We supply robot arms to builders of packing and press lines, who bolt them into their own machines.
We need a four-axis palletizing robot arm for cartons and pressed parts, 400 a year.

1. It carries 8 kg, gripper included, at a reach of 1413 mm from the slewing axis to the tool axis. Cartons measure up to 400 x 300 mm.
2. The load stays level within 0.5 degrees throughout the working range.
3. Slewing reaches at least 180 degrees a second, and turning the load 360. It slews at least 140 degrees to either side.
4. It returns to a taught point within 0.1 mm.
5. It runs two shifts a day. If power fails, it holds its load in place.
6. It works indoors in dry, dusty halls, to IP40.
7. It bolts to our customers' risers, which have eight M12 threads at (±130, ±170) and (±170, ±130) mm from the slewing axis. Grippers follow ISO 9409-1-50-4-M6.
8. The supply is 220 V single phase, 3.18 kVA, from a separate cabinet. Everything plugs in at the base. Gripper air, 0.5 to 0.7 MPa in 4 mm tube, is carried to the outer arm.
9. It weighs no more than 170 kg and lifts from one hook.
10. A fitter can replace an arm and reset its axes with hand tools, without a measuring rig.
11. The factory cost aim is 4,500 dollars without the cabinet.
12. The maker is a foundry with a machine shop. It cannot grind gear teeth, and tooling must pay for itself within the first year's output.

## Design

**A level load without a fifth motor**

The load only ever hangs level, so four driven axes are enough if something else keeps the wrist upright. A column with a horizontal arm would do it without linkage, but would lift the whole arm at every stroke and need long guides kept clean in a dusty hall. I choose a jointed arm: shoulder 170 mm ahead of the slewing axis, lower arm 600, forearm 590, and 90 from the wrist pivot to the tool axis. With the lower arm leaning 70 degrees forward and the forearm level, reach is 170 + 600 sin 70 + 590 + 90 = 1414 mm.

For levelling, a motor at the wrist would work. A drive like the tool axis's weighs about 2.2 kg and adds only 13 N m at the elbow. It loses on price: another servo, reducer, brake and drive channel. Two rods and a bell crank make two parallelograms instead. The rear lever is 200 mm long and stands at 158 degrees, so its rod keeps at least 134 mm of leverage at both ends of the shoulder's travel. The front lever is 158 mm at 42.5 degrees, which keeps the pin on the wrist's horn only 107 mm above the pivot. The price is leverage: with the forearm 30 degrees up, 158 sin 12.5 = 34 mm remains. There, 0.1 mm of play tilts the load by 0.17 degrees. Each pivot therefore has a pair of ball bearings, and dowels set the rods' length and the fixed post's position.

**What each axis must hold**

I estimate 4.8 kg for the wrist, 13.5 for the forearm with its motor and box, 20.6 for the lower arm with its reducer parts, and 6 for the linkage. Because the wrist does not rotate with the arm, its load acts on the shoulder through the pivot, 1.154 m out.

- Shoulder: 12.8 kg at 1.154 m, forearm and linkage taken at 0.859 m, lower arm at 0.282 m, in all about 370 N m. That errs high: the elbow's motor and reducer case, 4.8 kg, sit on the elbow and not halfway out, which takes off 4.8 x 9.81 x 0.295 = 14 N m. A 6 N m motor through 81 to 1 gives 410 rated after losses, and the reducer allows 1030 at peak.
- Elbow: 12.8 kg at 0.59 m plus forearm and linkage at 0.295 m, about 130 N m. The reducer is rated at 167.
- Slewing: about 52 kg m² at full reach. The peak of 1170 N m gives 22 rad/s², so 180 degrees a second takes 0.14 s, or somewhat longer under the supply's cap, since 1170 x 3.14 is already 3.7 kW.
- Tool: an 8 kg carton of 400 x 300 has 0.17 kg m². Reaching 360 degrees a second in 0.1 s takes 10.5 N m; the strain wave unit is rated at 34.

The first three axes use cycloidal reducers, whose main bearings also carry the arm. The elbow motor sits at the elbow. Driving it from the shoulder would remove about 8 kg, or 44 N m at the shoulder, but needs another rod with more pivots, whose play would reach the tool. The shoulder can afford the weight. The elbow's input seal runs at 8.6 m/s (30 mm at 5500 rpm), so it is fluoro rubber.

**Leads through a turning waist**

A slewing motor on the axis would push the harness outside, where it would have to loop round the turret. I take a hollow reducer and set the motor 109 mm off the axis, driving through 31 and 78 teeth of module 2. The teeth stay as hobbed and hardened. Their 0.08 mm of total backlash becomes 0.08 / 78 / 32.54 x 1414 = 0.045 mm at the tool, so the missing tooth grinder does not rule the gears out.

A steel tube of 38 bore separates leads from grease. Between a clip in the base and one on the turret, 1.1 m of bare leads lies in a free coil and rises through the tube, so 160 degrees of slewing twists them by 145 degrees a metre. One conduit climbs the lower arm to a sheet-metal box over the elbow, where leads branch to the last two motors and the air tube ends. Power and signal sockets sit on a plate at the base's rear. Behind it a cell keeps the encoders' turn counts when the arm is unplugged.

**Iron near the floor, aluminium in the air**

At 400 a year, dies for large castings will not pay back in time, while sand patterns can. Base and turret are cast iron: their mass lies low and near the slewing axis. Lower arm, forearm and wrist are A356; iron at the same walls would weigh about 2.7 times as much, all of it carried by the shoulder. The lower arm is a cored box, nominally 8 mm thick, and two windows in its back support the core. The forearm is a tapered box with 6 mm walls.

The crank is ductile iron. The upper rod runs 48 mm beside the plane of its 25 x 18 bars and twists them. The rods are sawn from one aluminium extrusion, 30 square with a 20.3 bore, with milled eyes dowelled into the ends. Pins, shafts and spacers are turned steel. The elbow box is 2 mm sheet, cut and bent, so it needs no tool of its own. Motors, reducers, bearings, seals and connectors are bought.

**Stops and zero**

The turret's lug meets a buffer at 161 degrees. Full motor torque presses on the stop block with 1170 / 0.132 = 8.9 kN, which puts 56 MPa of shear on its two 10 mm dowels. Shoulder, elbow and upper rod also have buffers. Slewing, shoulder and elbow are zeroed by a 6 mm ground pin through reamed holes in neighbouring links, and the tool by a ring and block.

**Assembly and service**

The tube and centre gear go into the waist reducer, which is screwed to the turret. Both then go on the base and are screwed from below, before the arm meets its riser. Shoulder drive, lower arm, forearm, elbow box, wrist, linkage and the remaining motors follow. The leads go down the tube with bare contacts first, so that no plug has to pass, and are clipped into the sockets outside the base. The connector plate and the elbow box's lid close last. Nipples feed the three cycloidal gear rooms; the pivots' bearings are sealed for life.

**Check against the brief**

1. Load and reach: met by calculation, with 1414 mm and static torque within rating on every axis.
2. Level within 0.5 degrees: to be tested. I estimate 0.2 degrees at worst, with the forearm 30 degrees up.
3. Speed: met by the ratios, at 219.8 degrees a second in slewing and 412.5 at the tool. Slewing: met, ±160 degrees, of which the crush blocks named below must leave ±140.
4. Return within 0.1 mm: to be tested. The lower arm is the soft link; I estimate 2.6 mm sideways at the tool under 550 N, so settling time matters.
5. Two shifts: to be tested. First the motors' effective torque and the reducers' life over a working cycle must be worked out, since weight alone takes most of the shoulder's rating at full reach. Holding: every motor has a brake, and the shoulder's must hold about 370 / 81 = 4.6 N m; to be tested with 8 kg.
6. IP40: to be tested. The box's seams are 0.3 mm, and sealer fills its corner reliefs. The doubt is the brush round the leads in the cable tube: the test's 1 mm wire may part its soft bristles or pass between the leads. If it does, a split rubber sleeve with a hole for each lead must replace the brush, and be free to turn in the tube, so that the leads' twist is not crowded into the short length above it.
7. Riser: met, with eight 14 mm holes on the pattern. Gripper: met for the recess, threads, dowel hole and rim. The rim is turned to the standard's 63 mm, since at 70 a gripper that centres on the outside would not fit. The zero ring is 9 mm high and leaves 7 mm of the rim free, where one of 13 would leave 3.
8. Plugs at the base and air to the outer arm: met; the air unions are rated at 1 MPa. Supply: to be tested. The motors' ratings add up to 4.55 kW, so they cannot all run at full power together. The controller caps their joint draw at 3.18 kVA, which slows some moves.
9. Mass: met, 150 kg. One hook: met by an M12 thread on the shoulder for an eyebolt rated at 340 kg, with the arm folded so that it hangs straight.
10. Replacing: met, with eight screws, two sockets and one air tube; the 14 mm holes leave 1 mm of play round the screws, so taught points need checking. Resetting by hand: met, by pin, ring and block.
11. Cost: not costed. The linkage, sand castings, unground gears and extruded rods serve it.
12. Tooling payback: not costed. No tooth grinding: met.

The weak spots are in collisions. The stops hold motor torque but do not absorb a full-speed run, about 0.5 x 52 x 3.84² = 380 J in slewing at full reach; the controller brakes first. A runaway drive will not, and a stop that absorbs its run is missed on slewing, shoulder and elbow. Before release the waist buffers must become crush blocks, renewed after a hit and sized for that energy plus the motor's push; the brief leaves them 20 degrees of slewing at either end. Over 15 of these the stop would bear (1170 + 380 / 0.26) / 0.132 = 20 kN, more than twice the 8.9 kN above, so the blocks have to be worked out together with the lug, the stop block and its dowels, and their crushing force tried. The shoulder and elbow need the same, but beyond their present travel, since full reach takes all of the shoulder's 70 degrees; there the rear rod soon meets the lower arm's hub, which must be cut back to let it pass. Driven on to the rod stop at peak torque, the upper rod pushes with an estimated 4.9 kN. The crank then reaches about 276 MPa against a yield of 320. Because the rod runs 105 mm off the wrist's middle and the wrist bearings stand 54 mm off it, the nearer one takes 4.9 x 159 / 108 = 7.2 kN, more than its static rating. After such a hit the stop, horn and pivot bearings must be inspected. I chose this to keep the pivots small, but a broken crank lets the carton swing down: before release the stop must meet the crank instead of the rod, and crank, rear rod, post and their pivots be made to bear a full-speed hit. The force of that hit, and with it their sections and bearings, has still to be worked out. None of these changes is in the model yet: it still has the buffers, the uncut hub, the stop that meets the rod, and the linkage not yet strengthened.

design.py (build123d, millimetres) builds the pieces and their assembly, and ends with product, the parts list, where each made piece names the folder of its shop programs. Its other words: bodies: what moves as one, the first standing still; joins: how the copies of a body hold; joints: a tree, each at 0 in the pose drawn; loops: pins that close a linkage; couples: gears, screws, belts and cables; cables: drawn only; order: each copy with the way it comes from, and how far; show: about six seconds of the product at work; stands: false if it is held, hung or bolted down; mounted: what a wall, door or bench holds; yearly: how many are made in a year; spec: the ratings, loads, sizes and flows of such a product; drives: what moves each axis; tools: tool points with their payload; unit: two parts of one bought reducer or screw. Part 1 of 4:

FILE: design.py
"""Four-axis palletizing arm: 8 kg, 1413 reach. J1 turns the turret, J2 the lower arm, J3 the forearm, J4 the tool flange;
two rods and a bell crank keep the wrist level."""
import functools
import math
from typing import NamedTuple

from build123d import *


def polar(r, angle, about=(0, 0)):
    return about[0] + r * math.cos(math.radians(angle)), about[1] + r * math.sin(math.radians(angle))


def ring_of(count, r, start=0, about=(0, 0)):
    return [polar(r, start + 360 * k / count, about) for k in range(count)]


def off_radius(r, angle, offset, about=(0, 0)):
    """A point beside a radius; a positive offset lies anticlockwise of it."""
    return polar(offset, angle + 90, polar(r, angle, about))


def corners(x, y):
    return [(x, y), (-x, y), (-x, -y), (x, -y)]


# ---------------------------------------------------------------- axes and links
SHOULDER_X, SHOULDER_Z = 170, 420  # J2 from the J1 axis and the floor
ARM, FOREARM, WRIST = 600, 590, 90  # J2 to J3, J3 to the wrist pivot, wrist pivot to J4
REAR_LEVER = polar(200, 158)  # post from J2, and the crank's rear arm from J3
HORN_ANGLE = 42.5
FRONT_LEVER = polar(158, HORN_ANGLE)  # the crank's front arm from J3, and the horn from the wrist pivot
J1_RANGE, J2_RANGE, J4_RANGE = (-160, 160), (-70, 23), (-360, 360)
J3_RANGE = (-30, 75)  # 60 to 165 deg between the arms; the controller also keeps the forearm (J2 + J3) within -70 to +30 deg of the level
STOCK = 2.5  # on the machined faces of castings
DRAFT = 1.5
SLOPE = math.tan(math.radians(DRAFT))
TIGHT = 0.03  # of a pressed bearing ring, in its diameter
LEAD_IN = 0.5  # chamfer of seats, spigots and shaft ends
CORD, GROOVE, GROOVE_DEPTH = 2, 2.7, 1.5  # O-rings: squeezed by a quarter
SMALL_CORD, SMALL_DEPTH = 1.5, 1.2  # those round screws: by a fifth
BUFFER_D, BUFFER, WAIST_BUFFER = 20, 6, 15  # diameter, and the two heights
OVERRUN = 1  # deg past the end of its range, an axis meets its buffer
ZERO_PIN = 6  # J1, J2 and J3 are zeroed with a ground pin, which passes through a reamed hole in either link

# ---------------------------------------------------------------- faces, holes and seats
PITCH = {3: 0.5, 4: 0.7, 5: 0.8, 6: 1, 8: 1.25, 10: 1.5, 12: 1.75, 14: 2}
CLEAR = {3: 3.4, 4: 4.5, 5: 5.5, 6: 6.6, 8: 9, 10: 11, 14: 15}
ON_Z = (Align.CENTER, Align.CENTER, Align.MIN)
UNDER_Z = (Align.CENTER, Align.CENTER, Align.MAX)


def top(z, x=0, y=0):
    return Plane((x, y, z), (1, 0, 0), (0, 0, 1))


def under(z, x=0, y=0):
    return Plane((x, y, z), (1, 0, 0), (0, 0, -1))


def near(y, x=0, z=0):
    """A face that looks toward -y; its own x and y are the robot's x and z."""
    return Plane((x, y, z), (1, 0, 0), (0, -1, 0))


def far(y, x=0, z=0):
    return Plane((x, y, z), (1, 0, 0), (0, 1, 0))


def rear(x, y=0, z=0):
    return Plane((x, y, z), (0, -1, 0), (-1, 0, 0))


def radial(r, angle, z):
    """An upright face that looks away from the z axis."""
    return Plane((*polar(r, angle), z), (*polar(1, angle + 90), 0), (*polar(1, angle), 0))


def flipped(spots):
    """The same pattern, seen from its other side."""
    return [(x, -y) for x, y in spots]


class Holes(NamedTuple):
    """Equal holes in one face: drilled, reamed or tapped, with an optional counterbore (diameter, depth)."""
    face: Plane
    spots: list
    d: float
    depth: float
    kind: str = "drill"
    through: bool = False
    head: tuple = ()
    fine: float = 0
    drilled: float = 0  # where a tap's hole goes deeper than usual

    @property
    def pitch(self):
        return self.fine or PITCH[self.d]

    @property
    def core(self):
        """Diameter and depth of the drilled hole."""
        if self.kind == "tap":
            return self.d - self.pitch, self.drilled or self.depth + (0 if self.through else 3 * self.pitch)
        return self.d, self.depth

    def places(self, lift=0):
        return [self.face.location * Pos(x, y, lift) for x, y in self.spots]

    def raised(self, stock):
        """The same holes, as drilled before their face is machined."""
        return self._replace(face=self.face.offset(stock), depth=self.depth + stock)

    def from_behind(self):
        """The same through holes, as drilled from their other end."""
        return self._replace(face=Plane(self.face.offset(-self.depth).origin, self.face.x_dir, -self.face.z_dir), spots=flipped(self.spots))

    def cut(self):
        with Locations(*self.places(1)):
            Cylinder(self.d / 2, self.depth + 1 + self.through, align=UNDER_Z, mode=Mode.SUBTRACT)
            if self.kind == "tap" and not self.through:
                Cylinder(self.core[0] / 2, self.core[1] + 1, align=UNDER_Z, mode=Mode.SUBTRACT)
        if self.head:
            with Locations(*self.places(-self.head[1])):
                Cylinder(self.head[0] / 2, self.head[1] + 2 * STOCK, align=ON_Z, mode=Mode.SUBTRACT)


class Seat(NamedTuple):
    """A round recess below a face; one that fits something has a lead-in. With no depth it is a spot face."""
    face: Plane
    d: float
    depth: float = 0
    fit: bool = False
    above: float = 2 * STOCK

    def cut(self):
        with Locations(self.face.offset(-self.depth)):
            Cylinder(self.d / 2, self.depth + self.above, align=ON_Z, mode=Mode.SUBTRACT)
        if self.fit:
            with Locations(self.face):
                Cone(self.d / 2 - LEAD_IN, self.d / 2 + LEAD_IN, 2 * LEAD_IN, align=UNDER_Z, mode=Mode.SUBTRACT)


class Flat(NamedTuple):
    """A pad that is faced off."""
    face: Plane
    length: float
    width: float
    above: float = 2 * STOCK

    def cut(self):
        with Locations(self.face):
            Box(self.length, self.width, self.above, align=ON_Z, mode=Mode.SUBTRACT)


class Groove(NamedTuple):
    """In a face, for an O-ring of this bore."""
    face: Plane
    bore: float

    def cut(self):
        r0, r1 = [(self.bore + CORD + s * GROOVE) / 2 for s in (-1, 1)]
        spin([(r0, -GROOVE_DEPTH), (r1, -GROOVE_DEPTH), (r1, 0), (r0, 0)], self.face, mode=Mode.SUBTRACT)

    @property
    def place(self):
        return self.face.offset(CORD / 2 - GROOVE_DEPTH).location


def machine(*features):
    for feature in features:
        feature.cut()


def outline(points, plane=Plane.XY, round_at=None):
    """A closed sketch through points; round_at: {index of a corner: radius}."""
    with BuildSketch() as sketch:
        with BuildLine():
            Polyline(*points, close=True)
        make_face()
        for k, radius in (round_at or {}).items():
            fillet(sketch.vertices().sort_by_distance(points[k])[0], radius)
    face = sketch.face()
    return plane * (face if face.normal_at().Z > 0 else -face)


def spin(points, at=Plane.XY, round_at=None, mode=Mode.ADD):
    """Revolves (radius, height) points about the z axis of a plane."""
    section = outline(points, Plane(at.origin, at.x_dir, -at.y_dir), round_at)
    revolve(section, Axis(at.origin, at.z_dir), mode=mode)


def pad(plane, length, width, radius, height, mode=Mode.ADD, draft=DRAFT):
    """A drafted block with round corners, standing on a plane."""
    less = 2 * height * math.tan(math.radians(draft))
    sections = [plane.offset(z) * rounded(length - s, width - s, radius - s / 2) for z, s in ((0, 0), (height, less))]
    loft(sections, ruled=True, mode=mode)


def blend(builder, radius):
    """Fillets the corners that the last feature left."""
    fillet(builder.edges(Select.NEW), radius)


def rounded(length, width, radius):
    with BuildSketch() as sketch:
        RectangleRounded(length, width, radius)
    return sketch.face()


# ---------------------------------------------------------------- bought drives: catalogue sizes
class Motor(NamedTuple):
    frame: float
    flange: float
    pilot: float
    pilot_length: float
    circle: float
    screw: int
    shaft: float
    shaft_length: float
    key: tuple  # width, length, depth in the shaft
    body: float
    cap: float
    length: float
    sockets: tuple  # heights of the power and encoder sockets
    plugs: tuple  # their threads, which differ, so that the two cannot be swapped

    @property
    def bolts(self):
        return ring_of(4, self.circle / 2, 45)


MOTOR_110 = Motor(110, 12, 95, 5, 130, 8, 19, 55, (6, 25, 3.5), 135, 82, 182, (88, 158), (20, 14))
MOTOR_80 = Motor(80, 10, 70, 3, 90, 6, 19, 35, (6, 25, 3.5), 105, 70, 133, (45, 119), (16, 14))
MOTOR_60 = Motor(60, 8, 50, 3, 70, 5, 14, 30, (5, 16, 3), 82, 52, 108, (38, 97), (16, 12))


class Reducer(NamedTuple):
    """A two-stage cycloidal reducer. Depths count from the output face."""
    flange: float
    flange_from: float
    flange_to: float
    body: float
    length: float
    output: float
    race: float  # radius of the main bearings' seats
    case_bolts: list
    case_screw: int
    bolts: list
    screw: int
    cranks: list
    planet: float
    planet_at: float
    bore: float


def two_rows(middle, x, y):
    return [(s * u, v) for s in (1, -1) for u, v in ((x, -y), (middle, 0), (x, y))]


RING_SCREWS = 8  # angle of the first screw under the waist ring
RV50 = Reducer(222, 16, 64, 182, 70, 160, 83, ring_of(8, 102, -RING_SCREWS), 10,
               [polar(59, 60 + 120 * k + a) for k in range(3) for a in (-20, 0, 20)], 10, ring_of(3, 52), 20, 71, 48)
RV40 = Reducer(190, 16, 34, 160, 76, 128, 72, ring_of(16, 87.5, 11.25), 8, two_rows(43, 41, 28), 14, ring_of(2, 33, 90), 22, 3, 26)
RV20 = Reducer(145, 14, 30, 122, 65, 105, 54, ring_of(16, 67.5, 11.25), 6, two_rows(33, 31, 21), 10, ring_of(2, 26, 90), 17, 3, 21)


# ---------------------------------------------------------------- base
FOOT_TOP, FOOT_UNDER, FOOT_DIAGONAL, FOOT_WAIST, FOOT_HOLLOW, EAR_R = 22, 6, 232, 160, 277, 20
ANCHORS = corners(130, 170) + corners(170, 130)
BASE_PARTING, BASE_TOP, DECK = 17, 156, 18
CONE = [(154.5, FOOT_TOP), (123, 82), (111.5, BASE_TOP)]  # the flare, as an arc
BASE_WALL, BASE_MOUTH = 13, 132
BOX_REAR, BOX_HALF, BOX_TOP, BOX_WALL, REAR_STOCK = -245, 94, 135, 13, 4
TOWER_X, TOWER_LENGTH, TOWER_HALF, TOWER_TOP = -149, 108, 57, 211
TUBE_FLANGE = 76
STOP_X, STOP_SCREWS, STOP_DOWELS = -171, [(0, -22), (0, 22)], [(-1, 0), (17, 0)]
PLATE_Z, PLATE_SCREWS = 76, [(u, v) for u in (-87, 87) for v in (-52, -24, 26, 52)]
RATING_X, RATING_Z, RATING_SIZE = -186, 83, (86, 68)
RATING_SCREWS = corners(38, 29)
DRAIN_R, DRAIN_ANGLE, DRAIN_Z, DRAIN_D = 68, 100, BASE_TOP - 10, 6  # the waist's grease leaves through the carrier and the deck
DRAIN_AT = polar(DRAIN_R, DRAIN_ANGLE)
EARTH_BOSS = rear(-215, -70, 37)  # inside the connector box

BASE_FEET = Flat(under(0), 420, 420)
BASE_COVER_SEAT = Seat(under(FOOT_UNDER + 2), 304)
BASE_COVER_HOLES = Holes(BASE_COVER_SEAT.face, ring_of(6, 144, 30), 4, 9, "tap")
BASE_CARRIER_HOLES = Holes(under(BASE_TOP - DECK), RV50.bolts, CLEAR[10], DECK, through=True, head=(18, 2))
BASE_TOOLING = Holes(top(BASE_TOP), ring_of(3, 48) + ring_of(3, 70), 6.6, DECK, through=True)  # hold it on the mill
BASE_DECK = Seat(top(BASE_TOP), 228)
BASE_PILOT = Seat(top(BASE_TOP), TUBE_FLANGE, DECK + 2, True)
BASE_TOWER = Flat(top(TOWER_TOP, TOWER_X), 120, 124)
BASE_STOP_HOLES = Holes(top(TOWER_TOP, STOP_X), STOP_SCREWS, 8, 16, "tap", True)
BASE_STOP_DOWELS = Holes(BASE_STOP_HOLES.face, STOP_DOWELS, 10, 10, "ream")
BASE_DRAIN_WELL = Holes(top(BASE_TOP), [DRAIN_AT], DRAIN_D, BASE_TOP - DRAIN_Z + 1)
BASE_DRAIN_SEAT = Seat(top(BASE_TOP, *DRAIN_AT), DRAIN_D + 2 * SMALL_CORD, SMALL_DEPTH)
BASE_DRAIN = Holes(radial(112, DRAIN_ANGLE, DRAIN_Z), [(0, 0)], 8, 12, "tap", drilled=112 - DRAIN_R + 4)
BASE_EARTH_HOLE = Holes(EARTH_BOSS, [(0, 0)], 4, 8, "tap")
BASE_ANCHOR_HOLES = Holes(top(FOOT_TOP), ANCHORS, 14, FOOT_TOP, through=True)
BASE_REAR = Flat(rear(BOX_REAR, 0, PLATE_Z), 200, 130)
BASE_PLATE_HOLES = Holes(BASE_REAR.face, PLATE_SCREWS, 4, 10, "tap")
BASE_RATING_HOLES = Holes(near((RATING_Z - BASE_PARTING) * math.tan(math.radians(1)) - BOX_HALF, RATING_X, RATING_Z).rotated((-1, 0, 0)), RATING_SCREWS, 3, 7, "tap")


def foot_outline():
    with BuildSketch() as foot:
        Rectangle(2 * FOOT_DIAGONAL, 2 * FOOT_DIAGONAL, rotation=45)
        with PolarLocations(FOOT_WAIST + FOOT_HOLLOW, 4):
            Circle(FOOT_HOLLOW, mode=Mode.SUBTRACT)
        fillet(foot.vertices(), EAR_R)
    return foot.face()


@functools.cache
def base_outside():
    with BuildPart() as base:
        foot = top(BASE_PARTING) * foot_outline()
        extrude(foot, FOOT_TOP - BASE_PARTING, taper=2 * DRAFT)
        extrude(-foot, BASE_PARTING + STOCK, taper=DRAFT)
        with Locations(top(FOOT_UNDER)):  # only the ears touch the floor
            Cone(200, 196, 12, align=UNDER_Z, mode=Mode.SUBTRACT)
        with BuildSketch(Plane.XZ) as flare:
            with BuildLine():
                ThreePointArc(*CONE)
                Polyline(CONE[2], (104, BASE_TOP), (103, BASE_TOP + STOCK), (0, BASE_TOP + STOCK), (0, FOOT_TOP - 2), (FOOT_WAIST - 1, FOOT_TOP - 2), (FOOT_WAIST - 1, FOOT_TOP), CONE[0])
            make_face()
            fillet([flare.vertices().sort_by_distance(end)[0] for end in CONE[::2]], 6)
        revolve(axis=Axis.Z)
        add(base_box())
    return base.part


def base_box():
    """The connector box and the tower for the waist stop."""
    with BuildPart() as box:
        length = -BOX_REAR + REAR_STOCK
        pad(top(BASE_PARTING, -length / 2), length, 2 * BOX_HALF, 5, BOX_TOP - BASE_PARTING, draft=1)
        fillet(box.faces().sort_by(Axis.Z)[-1].edges(), 2)
        pad(top(BOX_TOP - 1, TOWER_X), TOWER_LENGTH, 2 * TOWER_HALF, 6, TOWER_TOP + STOCK - BOX_TOP + 1)
        fillet([e for e in box.edges().filter_by_position(Axis.Z, BOX_TOP, BOX_TOP) if abs(e.center().Y) < TOWER_HALF + 1 and -220 < e.center().X < -80], 3)
        with Locations(top(BASE_TOP + STOCK)):  # room for the waist ring
            Cone(116, 118, 60, align=ON_Z, mode=Mode.SUBTRACT)
    return box.part


@functools.cache
def base_room():
    """The core: inside of the cone, the box and the tower."""
    with BuildPart() as room:
        deck = BASE_TOP - DECK
        with BuildSketch(Plane.XZ) as flare:
            with BuildLine():
                ThreePointArc((BASE_MOUTH, 34), (CONE[1][0] - BASE_WALL - 0.5, CONE[1][1]), (CONE[2][0] - BASE_WALL + 1, deck))
                Polyline((CONE[2][0] - BASE_WALL + 1, deck), (TUBE_FLANGE / 2 - 3, deck), (TUBE_FLANGE / 2 - 3, BASE_TOP + STOCK + 1), (0, BASE_TOP + STOCK + 1),
                         (0, FOOT_UNDER - 1), (BASE_MOUTH, FOOT_UNDER - 1), (BASE_MOUTH, 34))
            make_face()
            fillet(flare.vertices().sort_by_distance((CONE[2][0] - BASE_WALL, deck))[0], 8)
        revolve(axis=Axis.Z)
        extrude(rear(-60, 0, PLATE_Z) * rounded(2 * (BOX_HALF - BOX_WALL - 1), BOX_TOP - BASE_PARTING - 20, 10), -BOX_REAR - 60 + 2 * STOCK + 1)
        extrude(top(BOX_TOP - 20, TOWER_X - 12) * rounded(58, 2 * TOWER_HALF - 22, 8), TOWER_TOP - 16 - BOX_TOP + 20)
        extrude(EARTH_BOSS * Pos(3, -3) * rounded(24, 24, 6), -16, mode=Mode.SUBTRACT)
    return room.part


def make_base():
    with BuildPart() as base:
        add(base_outside())
        add(base_room(), mode=Mode.SUBTRACT)
        machine(BASE_FEET, BASE_COVER_SEAT, BASE_COVER_HOLES, BASE_CARRIER_HOLES, BASE_TOOLING, BASE_DECK, BASE_PILOT, BASE_TOWER, BASE_STOP_HOLES, BASE_STOP_DOWELS,
                BASE_DRAIN_WELL, BASE_DRAIN_SEAT, BASE_DRAIN, BASE_EARTH_HOLE, BASE_ANCHOR_HOLES, BASE_REAR, BASE_PLATE_HOLES, BASE_RATING_HOLES)
    return base.part


# ---------------------------------------------------------------- turret
TURRET_Z = BASE_TOP + RV50.flange_to  # its underside, on the waist reducer's case
DISC_R, DISC_TOP, DRUM_R, DRUM_TOP = 130, 238, 119, 298
MODULE, GEAR_TEETH, PINION_TEETH = 2, 78, 31  # with the reducer's 32.54: 81.9 to 1
J1_MOTOR_AT = polar(MODULE * (GEAR_TEETH + PINION_TEETH) / 2, 123.5)
NOSE_R, NOSE_TOP = 52, 301
SHOULDER_R, SHOULDER_FACE, SHOULDER_BACK = 105, -59, 58
WEB_BACK, POCKET_FLOOR = 14, -28
POST_FACE, POST_SCREWS, POST_SCREW_Z = -143, corners(15, 12), 275
POST_DOWELS = [(-22, 0), (22, 0)]  # they set the levelling linkage's fixed pivot within 0.1
POST_X = SHOULDER_X + REAR_LEVER[0]
GEAR_Z, GEAR_WIDTH, GEAR_BEARING_Z, GEAR_BEARING = 250, 16, 270, (60, 78, 10)
GEAR_FLOAT = 0.5  # above the gear bearing's outer ring, so that the waist's screws cannot clamp it
LUG_ANGLES, LUG_PAD_R, LUG_HALF, LUG_Y = (-1.5, 134.5), 117, 12, -47  # the shoulder's stops
LUG_TIP = -36  # both of the lower arm's lugs reach to here
WAIST_ZERO_Z = 230
P_ARM, P_WALL, P_LEGS = 21.5, 2.5, 2  # the harness's P-clips: from the screw to the middle of the loop, band with lining, both legs
BUNDLE, HARNESS, CLIP_SPACER = 22, 25, 10  # the bare leads in the base; leads and conduit on the turret
GUIDE_HEIGHT, GUIDE_FOOT, GUIDE_WALL, GUIDE_WIDTH = 45, 30, 5, 20
BRACKET_AT = (-GUIDE_FOOT / 2 - CLIP_SPACER - P_WALL - HARNESS / 2, -P_ARM)
# One M12 eyebolt (DIN 580, 340 kg) lifts the robot; with J2 at -45 and J3 at -25 its weight hangs straight below.
LIFT_Z, LIFT_D = SHOULDER_Z + SHOULDER_R + 8, 32


def lug_face(about, r, angle, offset):
    """A flank of a radial lug, where a buffer stands."""
    x, z = off_radius(r, angle, offset, about)
    u, w = off_radius(0, angle, offset)
    return Plane((x, LUG_Y, z), (0, 1, 0), (u, 0, w))


TURRET_UNDERSIDE = Flat(under(TURRET_Z, 15), 300, 270, 8)
TURRET_SPIGOT = Seat(under(TURRET_Z), RV50.body, 7, True)
TURRET_RING_HOLES = Holes(under(TURRET_Z), RV50.case_bolts, 10, 20, "tap")
TURRET_BEARING = Seat(under(GEAR_BEARING_Z - 1), GEAR_BEARING[1], GEAR_BEARING[2] + 1 + GEAR_FLOAT, True)  # H7: the load on the outer ring stands still
TURRET_BOSS = Seat(under(GEAR_BEARING_Z - 1), 104)
TURRET_SEAL = Seat(under(GEAR_BEARING_Z + 10), 72, 2)  # frees the bearing's inner ring
TURRET_TUBE_SEAL = Seat(under(GEAR_BEARING_Z + 12), 62, 9, True)
TURRET_TUBE_HOLE = Seat(under(GEAR_BEARING_Z + 21), 50, 24)
TURRET_NOSE = Seat(top(NOSE_TOP, *J1_MOTOR_AT), 2 * NOSE_R + 6, above=8)
TURRET_PINION = Seat(TURRET_NOSE.face, 72, NOSE_TOP - GEAR_Z + 2, True)
TURRET_ADAPTER_HOLES = Holes(TURRET_NOSE.face, ring_of(4, 42), 5, 13, "tap")
TURRET_BRACKET = Seat(top(DRUM_TOP - 1, *BRACKET_AT), 42, above=8)
TURRET_BRACKET_HOLES = Holes(TURRET_BRACKET.face, [(3, 0), (-9, 0)], 4, 7, "tap")
TURRET_GREASE = Holes(top(DRUM_TOP + 2), [polar(72, 215), *[polar(79, a) for a in (168, 275, 62)]], 6, 19, "tap", True)  # the nipple's, then three plugged vents
TURRET_LEVEL_HOLE = Holes(radial(DRUM_R, 197, 261), [(0, 0)], 8, 13, "tap", True)
TURRET_FACE = Seat(near(SHOULDER_FACE, SHOULDER_X, SHOULDER_Z), 2 * SHOULDER_R + 56)
TURRET_J2_SEAT = Seat(TURRET_FACE.face, RV40.body, RV40.length - RV40.flange_to + 2, True)
TURRET_J2_HOLES = Holes(TURRET_FACE.face, RV40.case_bolts, 8, 19, "tap")
TURRET_POST = Flat(near(POST_FACE, POST_X, POST_SCREW_Z), 70, 56)
TURRET_POST_HOLES = Holes(TURRET_POST.face, POST_SCREWS, 8, 16, "tap")
TURRET_POST_DOWELS = Holes(TURRET_POST.face, POST_DOWELS, 6, 12, "ream")
TURRET_BACK = Flat(far(SHOULDER_BACK, SHOULDER_X, SHOULDER_Z), 124, 124)
TURRET_MOTOR_PILOT = Seat(TURRET_BACK.face, MOTOR_110.pilot, 6, True)
TURRET_MOTOR_SEAL = Seat(TURRET_BACK.face.offset(-6), 52, 9, True)
TURRET_DATUM = Seat(TURRET_MOTOR_SEAL.face.offset(-TURRET_MOTOR_SEAL.depth), 46, 11)  # H7: the reducer's seat is set up from this bore
TURRET_MOTOR_HOLES = Holes(TURRET_BACK.face, MOTOR_110.bolts, 8, 16, "tap")
TURRET_PAD_HOLES = [Holes(lug_face((SHOULDER_X, SHOULDER_Z), LUG_PAD_R, angle, side * LUG_HALF), [(0, 0)], 6, 10, "tap") for angle, side in zip(LUG_ANGLES, (1, -1))]
TURRET_ZERO_HOLES = [Holes(face, [(0, 0)], ZERO_PIN, 12, "ream") for face in (rear(-DISC_R, 0, WAIST_ZERO_Z), top(SHOULDER_Z + SHOULDER_R - 1, SHOULDER_X, LUG_Y))]
TURRET_LIFT_SEAT = Seat(top(LIFT_Z, SHOULDER_X), LIFT_D + 4)
TURRET_LIFT_HOLE = Holes(TURRET_LIFT_SEAT.face, [(0, 0)], 12, 22, "tap")
TURRET_J2_NIPPLE = Holes(rear(SHOULDER_X - SHOULDER_R, -6, SHOULDER_Z), [(0, 0)], 6, 29, "tap", True)


def both_ways(points, to_near, to_far, round_at=None, parting=0, mode=Mode.ADD):
    """A side outline (x, z), drawn out both ways from the parting with draft."""
    face = outline(points, near(parting), round_at)
    for side, length in ((face, parting - to_near), (-face, to_far - parting)):
        if length > 0:
            extrude(side, length, taper=DRAFT, mode=mode)


def slab(plan, z0, z1):
    """An upright prism on a plan, its top and bottom drafted away from the parting at y = 0."""  # drum and disc are ridged by their draft
    with BuildPart() as prism:
        both_ways([(-200, z0), (200, z0), (200, z1), (-200, z1)], -150, 150)
        extrude(top(z0) * plan, z1 - z0, dir=(0, 0, 1), mode=Mode.INTERSECT)
    return prism.part


def turret_plans():
    """Seen from above: the disc with the lug that meets the waist stop, the drum, and the nose round the pinion."""
    x, y = J1_MOTOR_AT
    with BuildSketch() as disc:
        Circle(DISC_R)
        add(outline([(120, -24), (161, -11), (161, 11), (120, 24)], round_at={1: 5, 2: 5}))
    with BuildSketch() as drum:
        Circle(DRUM_R)
    with BuildSketch() as nose:
        with Locations(J1_MOTOR_AT):
            Circle(NOSE_R)
    with BuildSketch() as neck:
        add(nose.sketch)
        add(outline([(x - NOSE_R, y), (x - NOSE_R - 2, 28), (x + NOSE_R + 2, 28), (x + NOSE_R, y)]))
    with BuildSketch() as root:  # beyond it the nose passes over the waist stop
        add(neck.sketch)
        Circle(DISC_R - 2, mode=Mode.INTERSECT)
    return disc.face(), drum.face(), nose.face(), neck.face(), root.face()


@functools.cache
def turret_outside():
    disc, drum, nose, neck, root = turret_plans()
    with BuildPart() as turret:
        add(slab(drum, DISC_TOP - 8, DRUM_TOP + 2))
        fillet([e for e in turret.edges() if e.geom_type != GeomType.LINE and e.center().Z > DRUM_TOP - 8], 12)
        add(slab(disc, TURRET_Z - STOCK - 3, DISC_TOP + 2))
        add([slab(root, DISC_TOP - 6, DISC_TOP + 8), slab(neck, DISC_TOP, DRUM_TOP - 14), slab(nose, DRUM_TOP - 24, NOSE_TOP + STOCK + 3)])
        pad(near(-60, POST_X, POST_SCREW_Z), 62, 45, 5, -POST_FACE + STOCK - 60)
        face = SHOULDER_FACE - STOCK
        spin([(0, face), (SHOULDER_R + face * SLOPE, face), (SHOULDER_R, 0), (SHOULDER_R - 0.5, WEB_BACK), (80, 38), (0, 38)], far(0, SHOULDER_X, SHOULDER_Z), {3: 10})
        pad(far(20, SHOULDER_X, SHOULDER_Z), 117, 117, 10, SHOULDER_BACK + STOCK - 20)
        add(slab(Pos(SHOULDER_X, 0) * rounded(LIFT_D, LIFT_D, LIFT_D / 2 - 1), LIFT_Z - 20, LIFT_Z + STOCK))
        foot = polar(SHOULDER_R - 2, -53.5, (SHOULDER_X, SHOULDER_Z))
        with BuildSketch(near(0)) as web:  # it sweeps up from the drum to the shoulder
            with BuildLine():
                ThreePointArc((-14, DRUM_TOP - 1), (32, 316), (70, 368))
                Polyline((70, 368), (SHOULDER_X, SHOULDER_Z), foot, (100, 240), (-14, 240), (-14, DRUM_TOP - 1))
            make_face()
        extrude(amount=-SHOULDER_FACE - 2, taper=DRAFT)
        extrude(-(near(0) * web.sketch_local.face()), WEB_BACK, taper=DRAFT)
        for pocket in ([(130, 310), (130, 272), (179, 308)], [(46, 317), (108, 317), (73, 350)]):
            extrude(-outline(pocket, near(SHOULDER_FACE + 1.5), {0: 4, 1: 4, 2: 4}), POCKET_FLOOR - SHOULDER_FACE - 1.5, taper=2 * DRAFT, mode=Mode.SUBTRACT)
        for angle in LUG_ANGLES:
            x, z = polar(LUG_PAD_R - 6, angle, (SHOULDER_X, SHOULDER_Z))
            pad(near(LUG_Y + 12, x, z).rotated((0, -angle, 0)), 36, 2 * LUG_HALF + 0.6, 4, 23)
    return turret.part


@functools.cache
def turret_rooms():
    """The cores: the waist's gear room, and the shoulder reducer's."""
    with BuildPart() as waist:
        low, ceiling = TURRET_Z - 9, DRUM_TOP - 14
        spin([(0, low), (86, low), (86, 246), (107, 252), (107, ceiling - 2), (50, ceiling), (48, GEAR_BEARING_Z - 1 - STOCK), (22, GEAR_BEARING_Z - 1 - STOCK), (22, DRUM_TOP + 16), (0, DRUM_TOP + 16)],
             round_at={3: 4, 4: 8, 5: 5})
    with BuildPart() as shoulder:
        r = RV40.body / 2 - 3
        spin([(0, SHOULDER_FACE - 4), (r, SHOULDER_FACE - 4), (r, 4), (50, 30), (21, 36), (21, SHOULDER_BACK + 4), (0, SHOULDER_BACK + 4)], far(0, SHOULDER_X, SHOULDER_Z), {2: 10, 3: 10})
    return waist.part, shoulder.part


def make_turret():
    with BuildPart() as turret:
        add(turret_outside())
        add(turret_rooms(), mode=Mode.SUBTRACT)
        machine(TURRET_UNDERSIDE, TURRET_SPIGOT, TURRET_RING_HOLES, TURRET_BOSS, TURRET_BEARING, TURRET_SEAL, TURRET_TUBE_SEAL, TURRET_TUBE_HOLE,
                TURRET_NOSE, TURRET_PINION, TURRET_ADAPTER_HOLES, TURRET_BRACKET, TURRET_BRACKET_HOLES, TURRET_GREASE, TURRET_LEVEL_HOLE,
                TURRET_FACE, TURRET_J2_SEAT, TURRET_J2_HOLES, TURRET_POST, TURRET_POST_HOLES, TURRET_POST_DOWELS, TURRET_LIFT_SEAT, TURRET_LIFT_HOLE,
                TURRET_BACK, TURRET_MOTOR_PILOT, TURRET_MOTOR_SEAL, TURRET_DATUM, TURRET_MOTOR_HOLES, *TURRET_PAD_HOLES, *TURRET_ZERO_HOLES, TURRET_J2_NIPPLE)
    return turret.part


# ---------------------------------------------------------------- lower arm (origin on J2)
ELBOW_R = 81
ARM_PARTING, ARM_BACK, ARM_WAIST_BACK, ARM_WALL, ARM_CHAMFER = -101, -61, -100, 8, 8
ARM_FACE = (-148, -110)  # its outer face at the shoulder and at the elbow
ARM_SWEEP = (200, 660)  # between these heights the face runs from the one to the other
ARM_FRONT = [(91, 100), (80, 170), (63, 270), (52, 340), (46, 406), (48, 460), (54, 500), (64, 540)]
ARM_REAR = [(-78, 540), (-74, 460), (-69, 406), (-65, 340), (-61, 270), (-59, 180), (-62, 136), (-71, 98)]
J2_OUTPUT = SHOULDER_FACE - RV40.flange_to
J2_FLOOR, J3_FLOOR = -113, -85
J3_SEAT = -37  # the elbow reducer's flange in the forearm
J3_OUTPUT = J3_SEAT - RV20.flange_to
CLAMPS = [(11, 142, -168), (-10, 439, -148)]  # x, z and the top of each pad
CLAMP_SCREWS = [(-16, 0), (16, 0)]
ARM_RIDGE = [(60, 54), (170, 39), (270, 22), (340, 11), (406, 7), (460, 17), (500, 31), (580, 66)]  # z, and the x from which the back slopes at 45 deg to the front edge
ARM_WINDOWS, WINDOW = [(-12, 215), (-26, 375)], (26, 48, 12)  # the core's prints
ARM_FRONT_CHILLS, ARM_REAR_CHILLS, WALL_CHILL_D = (195, 230, 265, 300), (230,), 30  # z of the mould's chills on the side walls, and their size
LUG_ROOT = ARM_BACK - 1
ELBOW_LUG_R, ELBOW_LUG_ANGLE, ELBOW_LUG_HALF = 95, 240, 10  # carries the elbow's two buffers
ZERO_PIN_R = 89

ARM_J2_SKIRT = Seat(far(ARM_BACK), RV40.flange + 4, ARM_BACK - J2_OUTPUT - 5)
ARM_J2_SEAT = Seat(far(J2_OUTPUT + 5), RV40.output, 5, True)
ARM_J3_SKIRT = Seat(far(ARM_BACK, 0, ARM), RV20.flange + 3, 2)
ARM_J3_SEAT = Seat(far(ARM_BACK - 2, 0, ARM), RV20.output, ARM_BACK - 2 - J3_OUTPUT, True)
ARM_RING_SEATS = [[Seat(far(y, u, z + v), CLEAR[r.screw] + 2 * SMALL_CORD, SMALL_DEPTH) for u, v in r.bolts]
                  for r, y, z in ((RV40, J2_OUTPUT, 0), (RV20, J3_OUTPUT, ARM))]  # O-rings keep the grease from the screw holes
ARM_J2_FLOOR = Seat(near(J2_FLOOR), 160)
ARM_J3_FLOOR = Seat(near(J3_FLOOR, 0, ARM), 126, above=36)
ARM_STUB_PILOT = Seat(ARM_J3_FLOOR.face, 30, 6, True)
ARM_J2_HOLES = Holes(ARM_J2_FLOOR.face, RV40.bolts, CLEAR[14], J2_OUTPUT - J2_FLOOR, through=True)
ARM_J3_HOLES = Holes(ARM_J3_FLOOR.face, RV20.bolts, CLEAR[10], J3_OUTPUT - J3_FLOOR, through=True)
ARM_PLUGS = [Holes(ARM_J2_FLOOR.face, [(0, 0)], 10, J2_OUTPUT - J2_FLOOR, "tap", True, fine=1),
             Holes(ARM_J3_FLOOR.face, [(0, -38)], 10, J3_OUTPUT - J3_FLOOR, "tap", True, fine=1)]
ARM_CLAMP_HOLES = [Holes(near(y, x, z), CLAMP_SCREWS, 5, 11, "tap", drilled=45) for x, z, y in CLAMPS]
ARM_TOOLING = [holes._replace(d=holes.core[0], depth=ARM_BACK - holes.face.origin.Y, kind="drill", through=True) for holes in ARM_CLAMP_HOLES]  # hold it on the mill
ARM_ZERO_HOLES = [Holes(top(LUG_PAD_R + 12, 0, LUG_Y), [(0, 0)], ZERO_PIN, 22, "ream", True),  # for J2
                  Holes(near(ARM_BACK - 14, 0, ARM), [(ZERO_PIN_R, 0)], ZERO_PIN, 14, "ream", True)]
ARM_PAD_HOLE = Holes(lug_face((0, ARM), ELBOW_LUG_R, ELBOW_LUG_ANGLE, ELBOW_LUG_HALF), [(0, 0)], 6, 2 * ELBOW_LUG_HALF, "tap", True)


def arm_face(z):
    t = min(max((z - ARM_SWEEP[0]) / (ARM_SWEEP[1] - ARM_SWEEP[0]), 0), 1)
    return ARM_FACE[0] + (ARM_FACE[1] - ARM_FACE[0]) * t * t * (3 - 2 * t)


def arm_side():
    """The side outline: both hubs and the waisted edges between them."""
    with BuildLine() as side:
        shoulder = CenterArc((0, 0), SHOULDER_R, 145, 224)
        elbow = CenterArc((0, ARM), ELBOW_R, -20, 202)
        Spline(shoulder @ 1, *ARM_FRONT, elbow @ 0, tangents=(shoulder % 1, elbow % 0))
        Spline(elbow @ 1, *ARM_REAR, shoulder @ 0, tangents=(elbow % 1, shoulder % 0))
    return side.wire()


def arm_rim(depth, inset):
    """The side outline drawn in by inset and its draft, at the depth that each height gives."""
    side, points = arm_side(), []
    for k in range(96):
        p, way = side.position_at(k / 96), side.tangent_at(k / 96)
        inward = Vector(-way.Y, way.X) * (1 if Face(side).normal_at().Z > 0 else -1)
        y = depth(p.Y)
        p += inward * (inset + abs(y - ARM_PARTING) * SLOPE)
        points.append((p.X, y, p.Y))
    return Wire([Edge.make_spline(points, periodic=True, parameters=list(range(97)))])


def arm_lug():
    """Its flanks lie flat on the shoulder's buffers when they meet. A crushed buffer lets the arm on by 2.9 deg, and the rear rod clears the hub by 1.4 more."""
    offset = LUG_HALF + BUFFER - (LUG_Y - LUG_ROOT) * SLOPE
    flank = [off_radius(LUG_PAD_R + s, LUG_ANGLES[0] - J2_RANGE[0] + OVERRUN, offset) for s in (-10, 14)]
    return outline(flank + [(-x, z) for x, z in flank[::-1]], near(LUG_ROOT), {0: 2, 1: 3, 2: 3, 3: 2})


@functools.cache
def arm_outside():
    rims = [arm_rim(lambda z: ARM_BACK + 5, 0), arm_rim(lambda z: ARM_PARTING, 0), arm_rim(lambda z: arm_face(z) + ARM_CHAMFER - 1, 0),
            arm_rim(lambda z: arm_face(z) - 2, ARM_CHAMFER + 2), arm_rim(lambda z: ARM_FACE[0] - 10, ARM_CHAMFER + 3)]
    with BuildPart() as behind:  # between the hubs' bosses the front edge is set in
        with BuildSketch(Plane.YZ):
            with BuildLine():
                Spline((ARM_WAIST_BACK, 380), (-82, 500), (-68, ARM - 10), tangents=((0, 1), (0.1, 1)))
                Polyline((-68, ARM - 10), (-40, ARM - 10), (-40, 10), (ARM_WAIST_BACK, 10), (ARM_WAIST_BACK, 380))
            make_face()
        extrude(amount=150, both=True)
        for z, r in ((0, SHOULDER_R), (ARM, ELBOW_R)):
            spin([(0, -110), (r + 3, -110), (r + 1, -30), (0, -30)], far(0, 0, z), mode=Mode.SUBTRACT)
        loft([outline([(-120, ARM_BACK - 45), (x + 45, ARM_BACK - 45), (x - 5, ARM_BACK + 5), (-120, ARM_BACK + 5)], top(z)) for z, x in ARM_RIDGE], mode=Mode.SUBTRACT)
    with BuildPart() as arm:
        add(Solid.make_loft(rims, ruled=True))
        with BuildSketch(Plane.YZ):  # seen from the front
            with BuildLine():
                (y0, y1), (z0, z1), low, high = ARM_FACE, ARM_SWEEP, -SHOULDER_R - 10, ARM + ELBOW_R + 10
                Bezier((y0, z0), (y0, (2 * z0 + z1) / 3), (y1, (z0 + 2 * z1) / 3), (y1, z1))
                Polyline((y1, z1), (y1, high), (ARM_BACK, high), (ARM_BACK, low), (y0, low), (y0, z0))
            make_face()
        extrude(amount=150, both=True, mode=Mode.INTERSECT)
        add(behind.part, mode=Mode.SUBTRACT)
        loft([outline([(x - 36, arm_face(z) + 2), (x - 14, arm_face(z) - rise), (x + 14, arm_face(z) - rise), (x + 36, arm_face(z) + 2)], top(z))
              for x, z, rise in ((12, 92, -1), (11, 170, 4), (3, 260, 5), (-5, 350, 5), (-10, 440, 3), (-9, 525, -1))])  # the spine
        for x, z, y in CLAMPS:
            pad(near(arm_face(z) + 4, x, z), 62, 32, 15, arm_face(z) + 4 - y, draft=5)
        for z, r, floor in ((0, 86, J2_FLOOR - STOCK), (ARM, 60, ARM_PARTING - 1)):  # the recesses round the screws
            spin([(0, -floor), (r - 2, -floor), (r + 1, 160), (0, 160)], near(0, 0, z), {1: 3}, Mode.SUBTRACT)
        spin([(0, J2_OUTPUT + 5 + STOCK), (RV40.flange / 2 - 2, J2_OUTPUT + 5 + STOCK), (RV40.flange / 2 - 1, ARM_BACK + 1), (0, ARM_BACK + 1)], far(0), {1: 3}, Mode.SUBTRACT)
        extrude(-arm_lug(), LUG_TIP - LUG_ROOT, taper=DRAFT)
        x, z = polar(ELBOW_LUG_R, ELBOW_LUG_ANGLE, (0, ARM))
        pad(far(LUG_ROOT, x, z).rotated((0, -ELBOW_LUG_ANGLE, 0)), 24, 2 * (ELBOW_LUG_HALF + (LUG_Y - LUG_ROOT) * SLOPE), 2, LUG_TIP - LUG_ROOT)
        pad(near(ARM_BACK - 0.5, ELBOW_R + 2, ARM), 28, 22, 9, 13.5)  # takes the pin that zeroes J3
    return arm.part


@functools.cache
def arm_room():
    """The core between the hubs, with its two windows."""
    back = ARM_BACK - ARM_WALL
    rows = [(118, -56, 79, 70, -96), (170, -50, 71, 36, back), (230, -51, 60, 26, back), (300, -54, 49, 14, back), (380, -58, 39, 4, back), (450, -64, 38, 11, back),
            (510, -68, 47, 38, -80)]  # z; x of the rear wall, the front wall and the ridge; y of the back
    with BuildPart() as room:
        loft([outline([(x0, arm_face(z) + ARM_WALL), (x1, arm_face(z) + ARM_WALL), (x1, y - x1 + x2), (x2, y), (x0, y)], top(z), dict.fromkeys(range(5), 7)) for z, x0, x1, x2, y in rows])
        for x, z in ARM_WINDOWS:
            extrude(far(ARM_BACK - 2 * ARM_WALL, x, z) * rounded(*WINDOW), 3 * ARM_WALL)
    return room.part


def make_lower_arm():
    with BuildPart() as arm:
        add(arm_outside())
        add(arm_room(), mode=Mode.SUBTRACT)
        machine(ARM_J2_SKIRT, ARM_J2_SEAT, ARM_J3_SKIRT, ARM_J3_SEAT, ARM_J2_FLOOR, ARM_J3_FLOOR, ARM_STUB_PILOT, ARM_J2_HOLES, ARM_J3_HOLES,
                *ARM_RING_SEATS[0], *ARM_RING_SEATS[1], *ARM_PLUGS, *ARM_CLAMP_HOLES, *ARM_TOOLING, *ARM_ZERO_HOLES, ARM_PAD_HOLE)
    return arm.part


# ---------------------------------------------------------------- forearm (origin on J3)
FOREARM_FACE, FOREARM_BACK, FOREARM_PARTING = -58, 45, -25
BEAM_HALF, BEAM_ROOT, BEAM_TAPER, BEAM_CHAMFER, BEAM_WALL = 38, 68, 4.3, 13, 6
TIP_R, TIP_HALF = 29, 40
BEAM_TOP = top(BEAM_ROOT).rotated((0, BEAM_TAPER, 0))  # the sloping top; x runs along it
CLIP_X, CLIP_RISE, CLIP_Y = (205, 302, 399, 496), 4, -6
BOX_PADS, BOX_RISE, BOX_Y = (66, 126), 16, -11
BOX_FOOT_SCREWS = [(x, y) for x in BOX_PADS for y in (-14, 10)]
CORE_PLUGS = [(165, 0), (315, 0), (465, 0)]
CORE_PLUG_D = 32
BLOCK_X, BLOCK_Y, BLOCK_SCREWS = 362, -42, [(-7, 17), (7, 17)]
WRIST_SHAFT = 20

FOREARM_RIM = Seat(near(FOREARM_FACE), 2 * ELBOW_R + 44)
FOREARM_FLANGE = Seat(FOREARM_RIM.face, RV20.flange + 1, J3_SEAT - FOREARM_FACE)
FOREARM_J3_SEAT = Seat(near(J3_SEAT), RV20.body, RV20.length - RV20.flange_to + 2, True)
FOREARM_J3_HOLES = Holes(FOREARM_J3_SEAT.face, RV20.case_bolts, 6, 16, "tap")
FOREARM_ZERO_HOLE = Holes(FOREARM_RIM.face, [(ZERO_PIN_R, 0)], ZERO_PIN, 12, "ream")
FOREARM_BLOCK = Flat(near(BLOCK_Y, BLOCK_X, 4), 42, 46)
FOREARM_BLOCK_HOLES = Holes(near(BLOCK_Y, BLOCK_X), BLOCK_SCREWS, 5, BEAM_WALL - BLOCK_Y - BEAM_HALF, "tap", True)
FOREARM_TIP = [Flat(side, 64, 64) for side in (near(-TIP_HALF, FOREARM), far(TIP_HALF, FOREARM))]
FOREARM_SHAFT_HOLE = Holes(FOREARM_TIP[0].face, [(0, 0)], WRIST_SHAFT, 2 * TIP_HALF, "ream", True)
FOREARM_MOTOR = Flat(far(FOREARM_BACK), 92, 92)
FOREARM_MOTOR_PILOT = Seat(FOREARM_MOTOR.face, MOTOR_80.pilot, 4, True)
FOREARM_MOTOR_SEAL = Seat(FOREARM_MOTOR.face.offset(-4), 47, 9, True)
FOREARM_DATUM = Seat(FOREARM_MOTOR_SEAL.face.offset(-FOREARM_MOTOR_SEAL.depth), 42, 8)  # H7: the reducer's seat is set up from this bore
FOREARM_MOTOR_HOLES = Holes(FOREARM_MOTOR.face, MOTOR_80.bolts, 6, 13, "tap")
FOREARM_PLUG_SEATS = [Seat(far(BEAM_HALF, x, z), CORE_PLUG_D, BEAM_WALL + 1, True) for x, z in CORE_PLUGS]
FOREARM_BOX_PADS = [Flat(BEAM_TOP.offset(BOX_RISE).shift_origin(BEAM_TOP.from_local_coords((x, -2, BOX_RISE))), 22, 56) for x in BOX_PADS]
FOREARM_BOX_HOLES = Holes(BEAM_TOP.offset(BOX_RISE), BOX_FOOT_SCREWS, 5, 10, "tap")
FOREARM_CLIP_PADS = [Flat(BEAM_TOP.offset(CLIP_RISE).shift_origin(BEAM_TOP.from_local_coords((x, -2, CLIP_RISE))), 22, 56) for x in CLIP_X]
FOREARM_CLIP_HOLES = Holes(BEAM_TOP.offset(CLIP_RISE), [(x, CLIP_Y) for x in CLIP_X], 4, CLIP_RISE + BEAM_WALL, "tap", True)
FOREARM_NIPPLE = Holes(rear(-75.5, 4), [(0, 0)], 6, 20, "tap", True)

def beam_section(x, wall=0):
    """The forearm across: a box with chamfered edges, deepest at the parting."""
    h, w, c = BEAM_ROOT - x * math.tan(math.radians(BEAM_TAPER)) - wall, BEAM_HALF - wall, BEAM_CHAMFER - wall / 2
    lean = (2 * w - 2 * c) * SLOPE
    half = [(-w, h - c), (c - w, h), (w - c, h - lean), (w, h - lean - c)]
    return outline(half + flipped(half)[::-1], Plane.YZ.offset(x))


def forearm_lugs():
    """Side outlines of the two lugs that meet the elbow's buffers, each with one flank flat on them."""
    offset = ELBOW_LUG_HALF + BUFFER - (FOREARM_PARTING - LUG_Y) * SLOPE
    raised, lowered = [[off_radius(r, ELBOW_LUG_ANGLE - end + side * OVERRUN, side * offset) for r in (ELBOW_R - 10, ELBOW_LUG_R + 13)] for end, side in zip(J3_RANGE[::-1], (-1, 1))]
    return raised + [(-100, 54), (-50, 54)], lowered + [(29, -107), (42, -60)]  # the lower one


@functools.cache
def forearm_outside():
    with BuildPart() as forearm:
        loft([beam_section(0), beam_section(FOREARM - 8)])
        face = FOREARM_FACE - STOCK
        spin([(0, face), (ELBOW_R + (face - FOREARM_PARTING) * SLOPE, face), (ELBOW_R, FOREARM_PARTING), (ELBOW_R - 4 * SLOPE, FOREARM_PARTING + 4),
              (77, -10), (74, 14), (61, BEAM_HALF + 1), (0, BEAM_HALF + 1)], far(0), {5: 12})
        pad(far(20), 86, 86, 8, FOREARM_BACK + STOCK - 20)
        blend(forearm, 5)
        tip = TIP_HALF + STOCK
        spin([(0, -tip), (TIP_R - 0.5, -tip), (TIP_R, FOREARM_PARTING), (TIP_R - 1.8, tip), (0, tip)], far(0, FOREARM))
        pad(near(-BEAM_HALF + 1, ELBOW_R + 2), 28, 22, 9, -face - BEAM_HALF + 1)  # takes the pin that zeroes J3
        pad(near(-BEAM_HALF + 1, BLOCK_X, 4), 36, 40, 4, -BLOCK_Y + STOCK - BEAM_HALF + 1)
        blend(forearm, 3)
        for lug in forearm_lugs():
            both_ways(lug, FOREARM_FACE + 0.5, FOREARM_PARTING, {1: 2, 2: 2}, FOREARM_PARTING)
        for stations, rise in ((BOX_PADS, BOX_RISE), (CLIP_X, CLIP_RISE)):  # ribs across the top, for the box and the clips
            for x in stations:
                rib = [BEAM_TOP.from_local_coords((x + u, 0, v)) for u, v in ((-9, -4), (9, -4), (9, rise + STOCK), (-9, rise + STOCK))]
                both_ways([(p.X, p.Z) for p in rib], FOREARM_PARTING - 1.5, 20, parting=FOREARM_PARTING)
    return forearm.part


@functools.cache
def forearm_rooms():
    """The cores: the elbow reducer's room, and the beam's with its three holes."""
    with BuildPart() as hub:
        r = RV20.body / 2 - 3
        spin([(0, FOREARM_FACE - 4), (r + 12, FOREARM_FACE - 4), (r + 12, J3_SEAT - STOCK), (r, J3_SEAT - STOCK), (r, 10), (36, 26), (0, 27)], far(0), {4: 8, 5: 8})
    with BuildPart() as beam:
        loft([beam_section(84, BEAM_WALL), beam_section(FOREARM - 26, BEAM_WALL)])
        fillet(beam.edges(), 4)
        with Locations(*[far(BEAM_HALF - 2 * BEAM_WALL, x, z) for x, z in CORE_PLUGS]):
            Cylinder(CORE_PLUG_D / 2 - 2, 2 * BEAM_WALL + 1, align=ON_Z)
    return hub.part, beam.part


def make_forearm():
    with BuildPart() as forearm:
        add(forearm_outside())
        add(forearm_rooms(), mode=Mode.SUBTRACT)
        machine(FOREARM_RIM, FOREARM_FLANGE, FOREARM_J3_SEAT, FOREARM_J3_HOLES, FOREARM_ZERO_HOLE, FOREARM_BLOCK, FOREARM_BLOCK_HOLES, *FOREARM_TIP, FOREARM_SHAFT_HOLE,
                FOREARM_MOTOR, FOREARM_MOTOR_PILOT, FOREARM_MOTOR_SEAL, FOREARM_DATUM, FOREARM_MOTOR_HOLES, *FOREARM_PLUG_SEATS,
                *FOREARM_BOX_PADS, FOREARM_BOX_HOLES, *FOREARM_CLIP_PADS, FOREARM_CLIP_HOLES, FOREARM_NIPPLE)
    return forearm.part


# ---------------------------------------------------------------- wrist (origin on its pivot)
WRIST_HALF, WRIST_INSIDE, WRIST_FRONT, WRIST_UNDER, WRIST_CORNER = 56, 43, 139, -16, 20
FORK_HALF, FORK_THROAT = 63, 35
J4_SEAT, J4_MOTOR_Z, J4_BOSS = -28, 3, 47
J4_FLANGE, J4_BODY, J4_BOLTS = 93, 72, ring_of(8, 41)  # strain wave unit, size 20
HORN_FACE, HORN_INSIDE = -67, -47
HORN_RIB, HORN_BOSS = -33.5, -35  # inside the near cheek: they bear the upper rod's thrust at the rod stop
EYE_D, PIN_SCREW_R, PIN_PILOT = 50, 19, 20
WRIST_BEARING, WRIST_CAP_SCREWS = (17, 35, 10), ring_of(4, 23)  # 6003

WRIST_SEAT = Seat(under(J4_SEAT, WRIST), 2 * J4_BOSS + 8)
WRIST_J4_PILOT = Seat(WRIST_SEAT.face, J4_BODY, 11, True)
WRIST_J4_HOLES = Holes(WRIST_SEAT.face, J4_BOLTS, 5, 14, "tap")
WRIST_MOTOR_PILOT = Seat(under(J4_SEAT + 11, WRIST), MOTOR_60.pilot, J4_MOTOR_Z - J4_SEAT - 11 + STOCK + 1, True)
WRIST_MOTOR = Flat(top(J4_MOTOR_Z, WRIST), 66, 66)
WRIST_MOTOR_HOLES = Holes(WRIST_MOTOR.face, MOTOR_60.bolts, 5, 10, "tap")
WRIST_LUGS = [Flat(side, 62, 62) for side in (near(-FORK_HALF), far(FORK_HALF))]
WRIST_BORE = Seat(WRIST_LUGS[0].face, WRIST_BEARING[1], 2 * FORK_HALF + 1, True)
WRIST_FAR_MOUTH = Seat(WRIST_LUGS[1].face, WRIST_BEARING[1], 1, True)
WRIST_CAP_HOLES = [Holes(lug.face, WRIST_CAP_SCREWS, 4, 9, "tap") for lug in WRIST_LUGS]
WRIST_HORN = Flat(near(HORN_FACE, *FRONT_LEVER), 56, 56)
WRIST_HORN_PILOT = Holes(WRIST_HORN.face, [(0, 0)], PIN_PILOT, HORN_BOSS - HORN_FACE + 1, "ream", True)
WRIST_HORN_HOLES = Holes(far(HORN_BOSS, *FRONT_LEVER), ring_of(4, PIN_SCREW_R - 1, 45), CLEAR[5], HORN_BOSS - HORN_FACE, through=True, head=(10, HORN_BOSS - HORN_INSIDE))


def wrist_plan(half, front, radius, z):
    return outline([(-45, -half), (front, -half), (front, half), (-45, half)], top(z), {1: radius, 2: radius})


def wrist_side():
    """Seen from the side: the cheek sweeps up to the horn."""
    with BuildSketch(near(0)) as side:
        with BuildLine():
            Spline((5, 24), (44, 31), (65, 46), (82, 70), (94, FRONT_LEVER[1] - 4))
            Polyline((94, FRONT_LEVER[1] - 4), (150, FRONT_LEVER[1] - 4), (150, -20), (5, -20), (5, 24))
        make_face()
    return side.sketch


@functools.cache
def wrist_outside():
    height = FRONT_LEVER[1] + 30
    with BuildPart() as rib:
        pad(top(0, WRIST + 2, HORN_RIB - 7), 88, 14, 3, FRONT_LEVER[1], draft=1)
        extrude(wrist_side(), 70, both=True, mode=Mode.INTERSECT)
    with BuildPart() as lugs:
        loft([top(z) * rounded(70, 2 * (FORK_HALF + STOCK + 0.5 - abs(z) * SLOPE), 2) for z in (-30, 0, 30)], ruled=True)
        Cylinder(TIP_R, 140, rotation=(90, 0, 0), mode=Mode.INTERSECT)
    with BuildPart() as wrist:
        plan = wrist_plan(WRIST_HALF, WRIST_FRONT, WRIST_CORNER, 0)
        extrude(plan, height, taper=1)
        extrude(-plan, -WRIST_UNDER, taper=DRAFT)
        extrude(wrist_side(), 70, both=True, mode=Mode.INTERSECT)
        with BuildSketch(Plane.YZ):  # seen from the front: the wall falls away from the horn
            with BuildLine():
                Spline((HORN_INSIDE + 1, height), (-42, 84), (-24, 51), (3, 31), (34, 21))
                Polyline((34, 21), (70, 21), (70, height + 1), (HORN_INSIDE + 1, height + 1), (HORN_INSIDE + 1, height))
            make_face()
        extrude(amount=150, mode=Mode.SUBTRACT)
        add(lugs.part)
        blend(wrist, 5)
        with Locations(top(WRIST_UNDER + 1, WRIST)):
            Cone(J4_BOSS, J4_BOSS + 0.5, WRIST_UNDER + 1 - J4_SEAT + STOCK, align=UNDER_Z)
        extrude(wrist_plan(WRIST_INSIDE, WRIST_FRONT - 10, 10, 1), height, taper=-1, mode=Mode.SUBTRACT)  # the tub for the motor
        add(rib.part)
        spin([(0, HORN_FACE - STOCK - 1), (EYE_D / 2, HORN_FACE - STOCK), (EYE_D / 2, HORN_BOSS - 0.7), (0, HORN_BOSS)], far(0, *FRONT_LEVER))
        for z in (40, -40):  # the fork
            grow = abs(z) * SLOPE
            loft([wrist_plan(WRIST_INSIDE - 0.5, FORK_THROAT, 5, 0), wrist_plan(WRIST_INSIDE - 0.5 + grow, FORK_THROAT + grow, 5 + grow, z)], mode=Mode.SUBTRACT)
        pad(top(0, WRIST), 60, 60, 5, J4_MOTOR_Z + STOCK)
    return wrist.part


@functools.cache
def wrist_room():
    with BuildPart() as room:
        r, ledge = J4_BODY / 2 - 3, J4_SEAT + 11 - STOCK
        spin([(0, J4_SEAT - 4), (r, J4_SEAT - 4), (r - 0.5, ledge), (MOTOR_60.pilot / 2 - 3, ledge), (MOTOR_60.pilot / 2 - 3.6, 0), (MOTOR_60.pilot / 2 - 3.2, J4_MOTOR_Z + 4), (0, J4_MOTOR_Z + 4)], top(0, WRIST))
    return room.part


def make_wrist():
    with BuildPart() as wrist:
        add(wrist_outside())
        add(wrist_room(), mode=Mode.SUBTRACT)
        machine(WRIST_SEAT, WRIST_J4_PILOT, WRIST_J4_HOLES, WRIST_MOTOR_PILOT, WRIST_MOTOR, WRIST_MOTOR_HOLES, *WRIST_LUGS, WRIST_BORE, WRIST_FAR_MOUTH,
                *WRIST_CAP_HOLES, WRIST_HORN, WRIST_HORN_PILOT, WRIST_HORN_HOLES)
    return wrist.part


# ---------------------------------------------------------------- bell crank (origin on J3)
LEVER_FACE, LEVER_BACK = -163, POST_FACE  # of crank and post
CRANK_PARTING = (LEVER_FACE + LEVER_BACK) / 2
HUB_D, HUB_FACE, HUB_STEP = 68, -166, -132
HUB_NECK, HUB_BACK = 56, -103  # it reaches into the elbow's recess
CRANK_BEARING, CRANK_CAP_SCREWS = (25, 47, 12), ring_of(4, 28.5, 45)  # 6005
CRANK_SPACER, SHIM = 31, 0.5  # the inner bearing stands in the upper rod's line; shims take up the end play
BAR_WIDTH, BAR_THICK = 25, 18
CRANK_BARS = [(REAR_LEVER, (-30, 111), FRONT_LEVER), (REAR_LEVER, (-98, 26), (0, 6)), ((0, 0), (72, 42), FRONT_LEVER)]  # each an arc through three points

CRANK_HUB = [Flat(side, 74, 74) for side in (near(HUB_FACE), far(HUB_BACK))]
CRANK_SEAT = Seat(CRANK_HUB[0].face, CRANK_BEARING[1], 4 + 2 * CRANK_BEARING[2] + CRANK_SPACER, True)
CRANK_LIP = Seat(CRANK_HUB[1].face, 40, HUB_BACK - HUB_FACE - CRANK_SEAT.depth + 1)
CRANK_CAP_HOLES = Holes(CRANK_HUB[0].face, CRANK_CAP_SCREWS, 5, 13, "tap")
CRANK_BOSSES = [Flat(side(y, *at), 54, 54) for side, y in ((near, LEVER_FACE), (far, LEVER_BACK)) for at in (REAR_LEVER, FRONT_LEVER)]
CRANK_PILOTS = Holes(near(LEVER_FACE), [REAR_LEVER, FRONT_LEVER], PIN_PILOT, LEVER_BACK - LEVER_FACE, "ream", True)
CRANK_REAR_HOLES = Holes(CRANK_BOSSES[0].face, ring_of(4, PIN_SCREW_R, 45), 5, LEVER_BACK - LEVER_FACE, "tap", True)
CRANK_FRONT_HOLES = Holes(CRANK_BOSSES[1].face, WRIST_HORN_HOLES.spots, CLEAR[5], LEVER_BACK - LEVER_FACE, through=True)
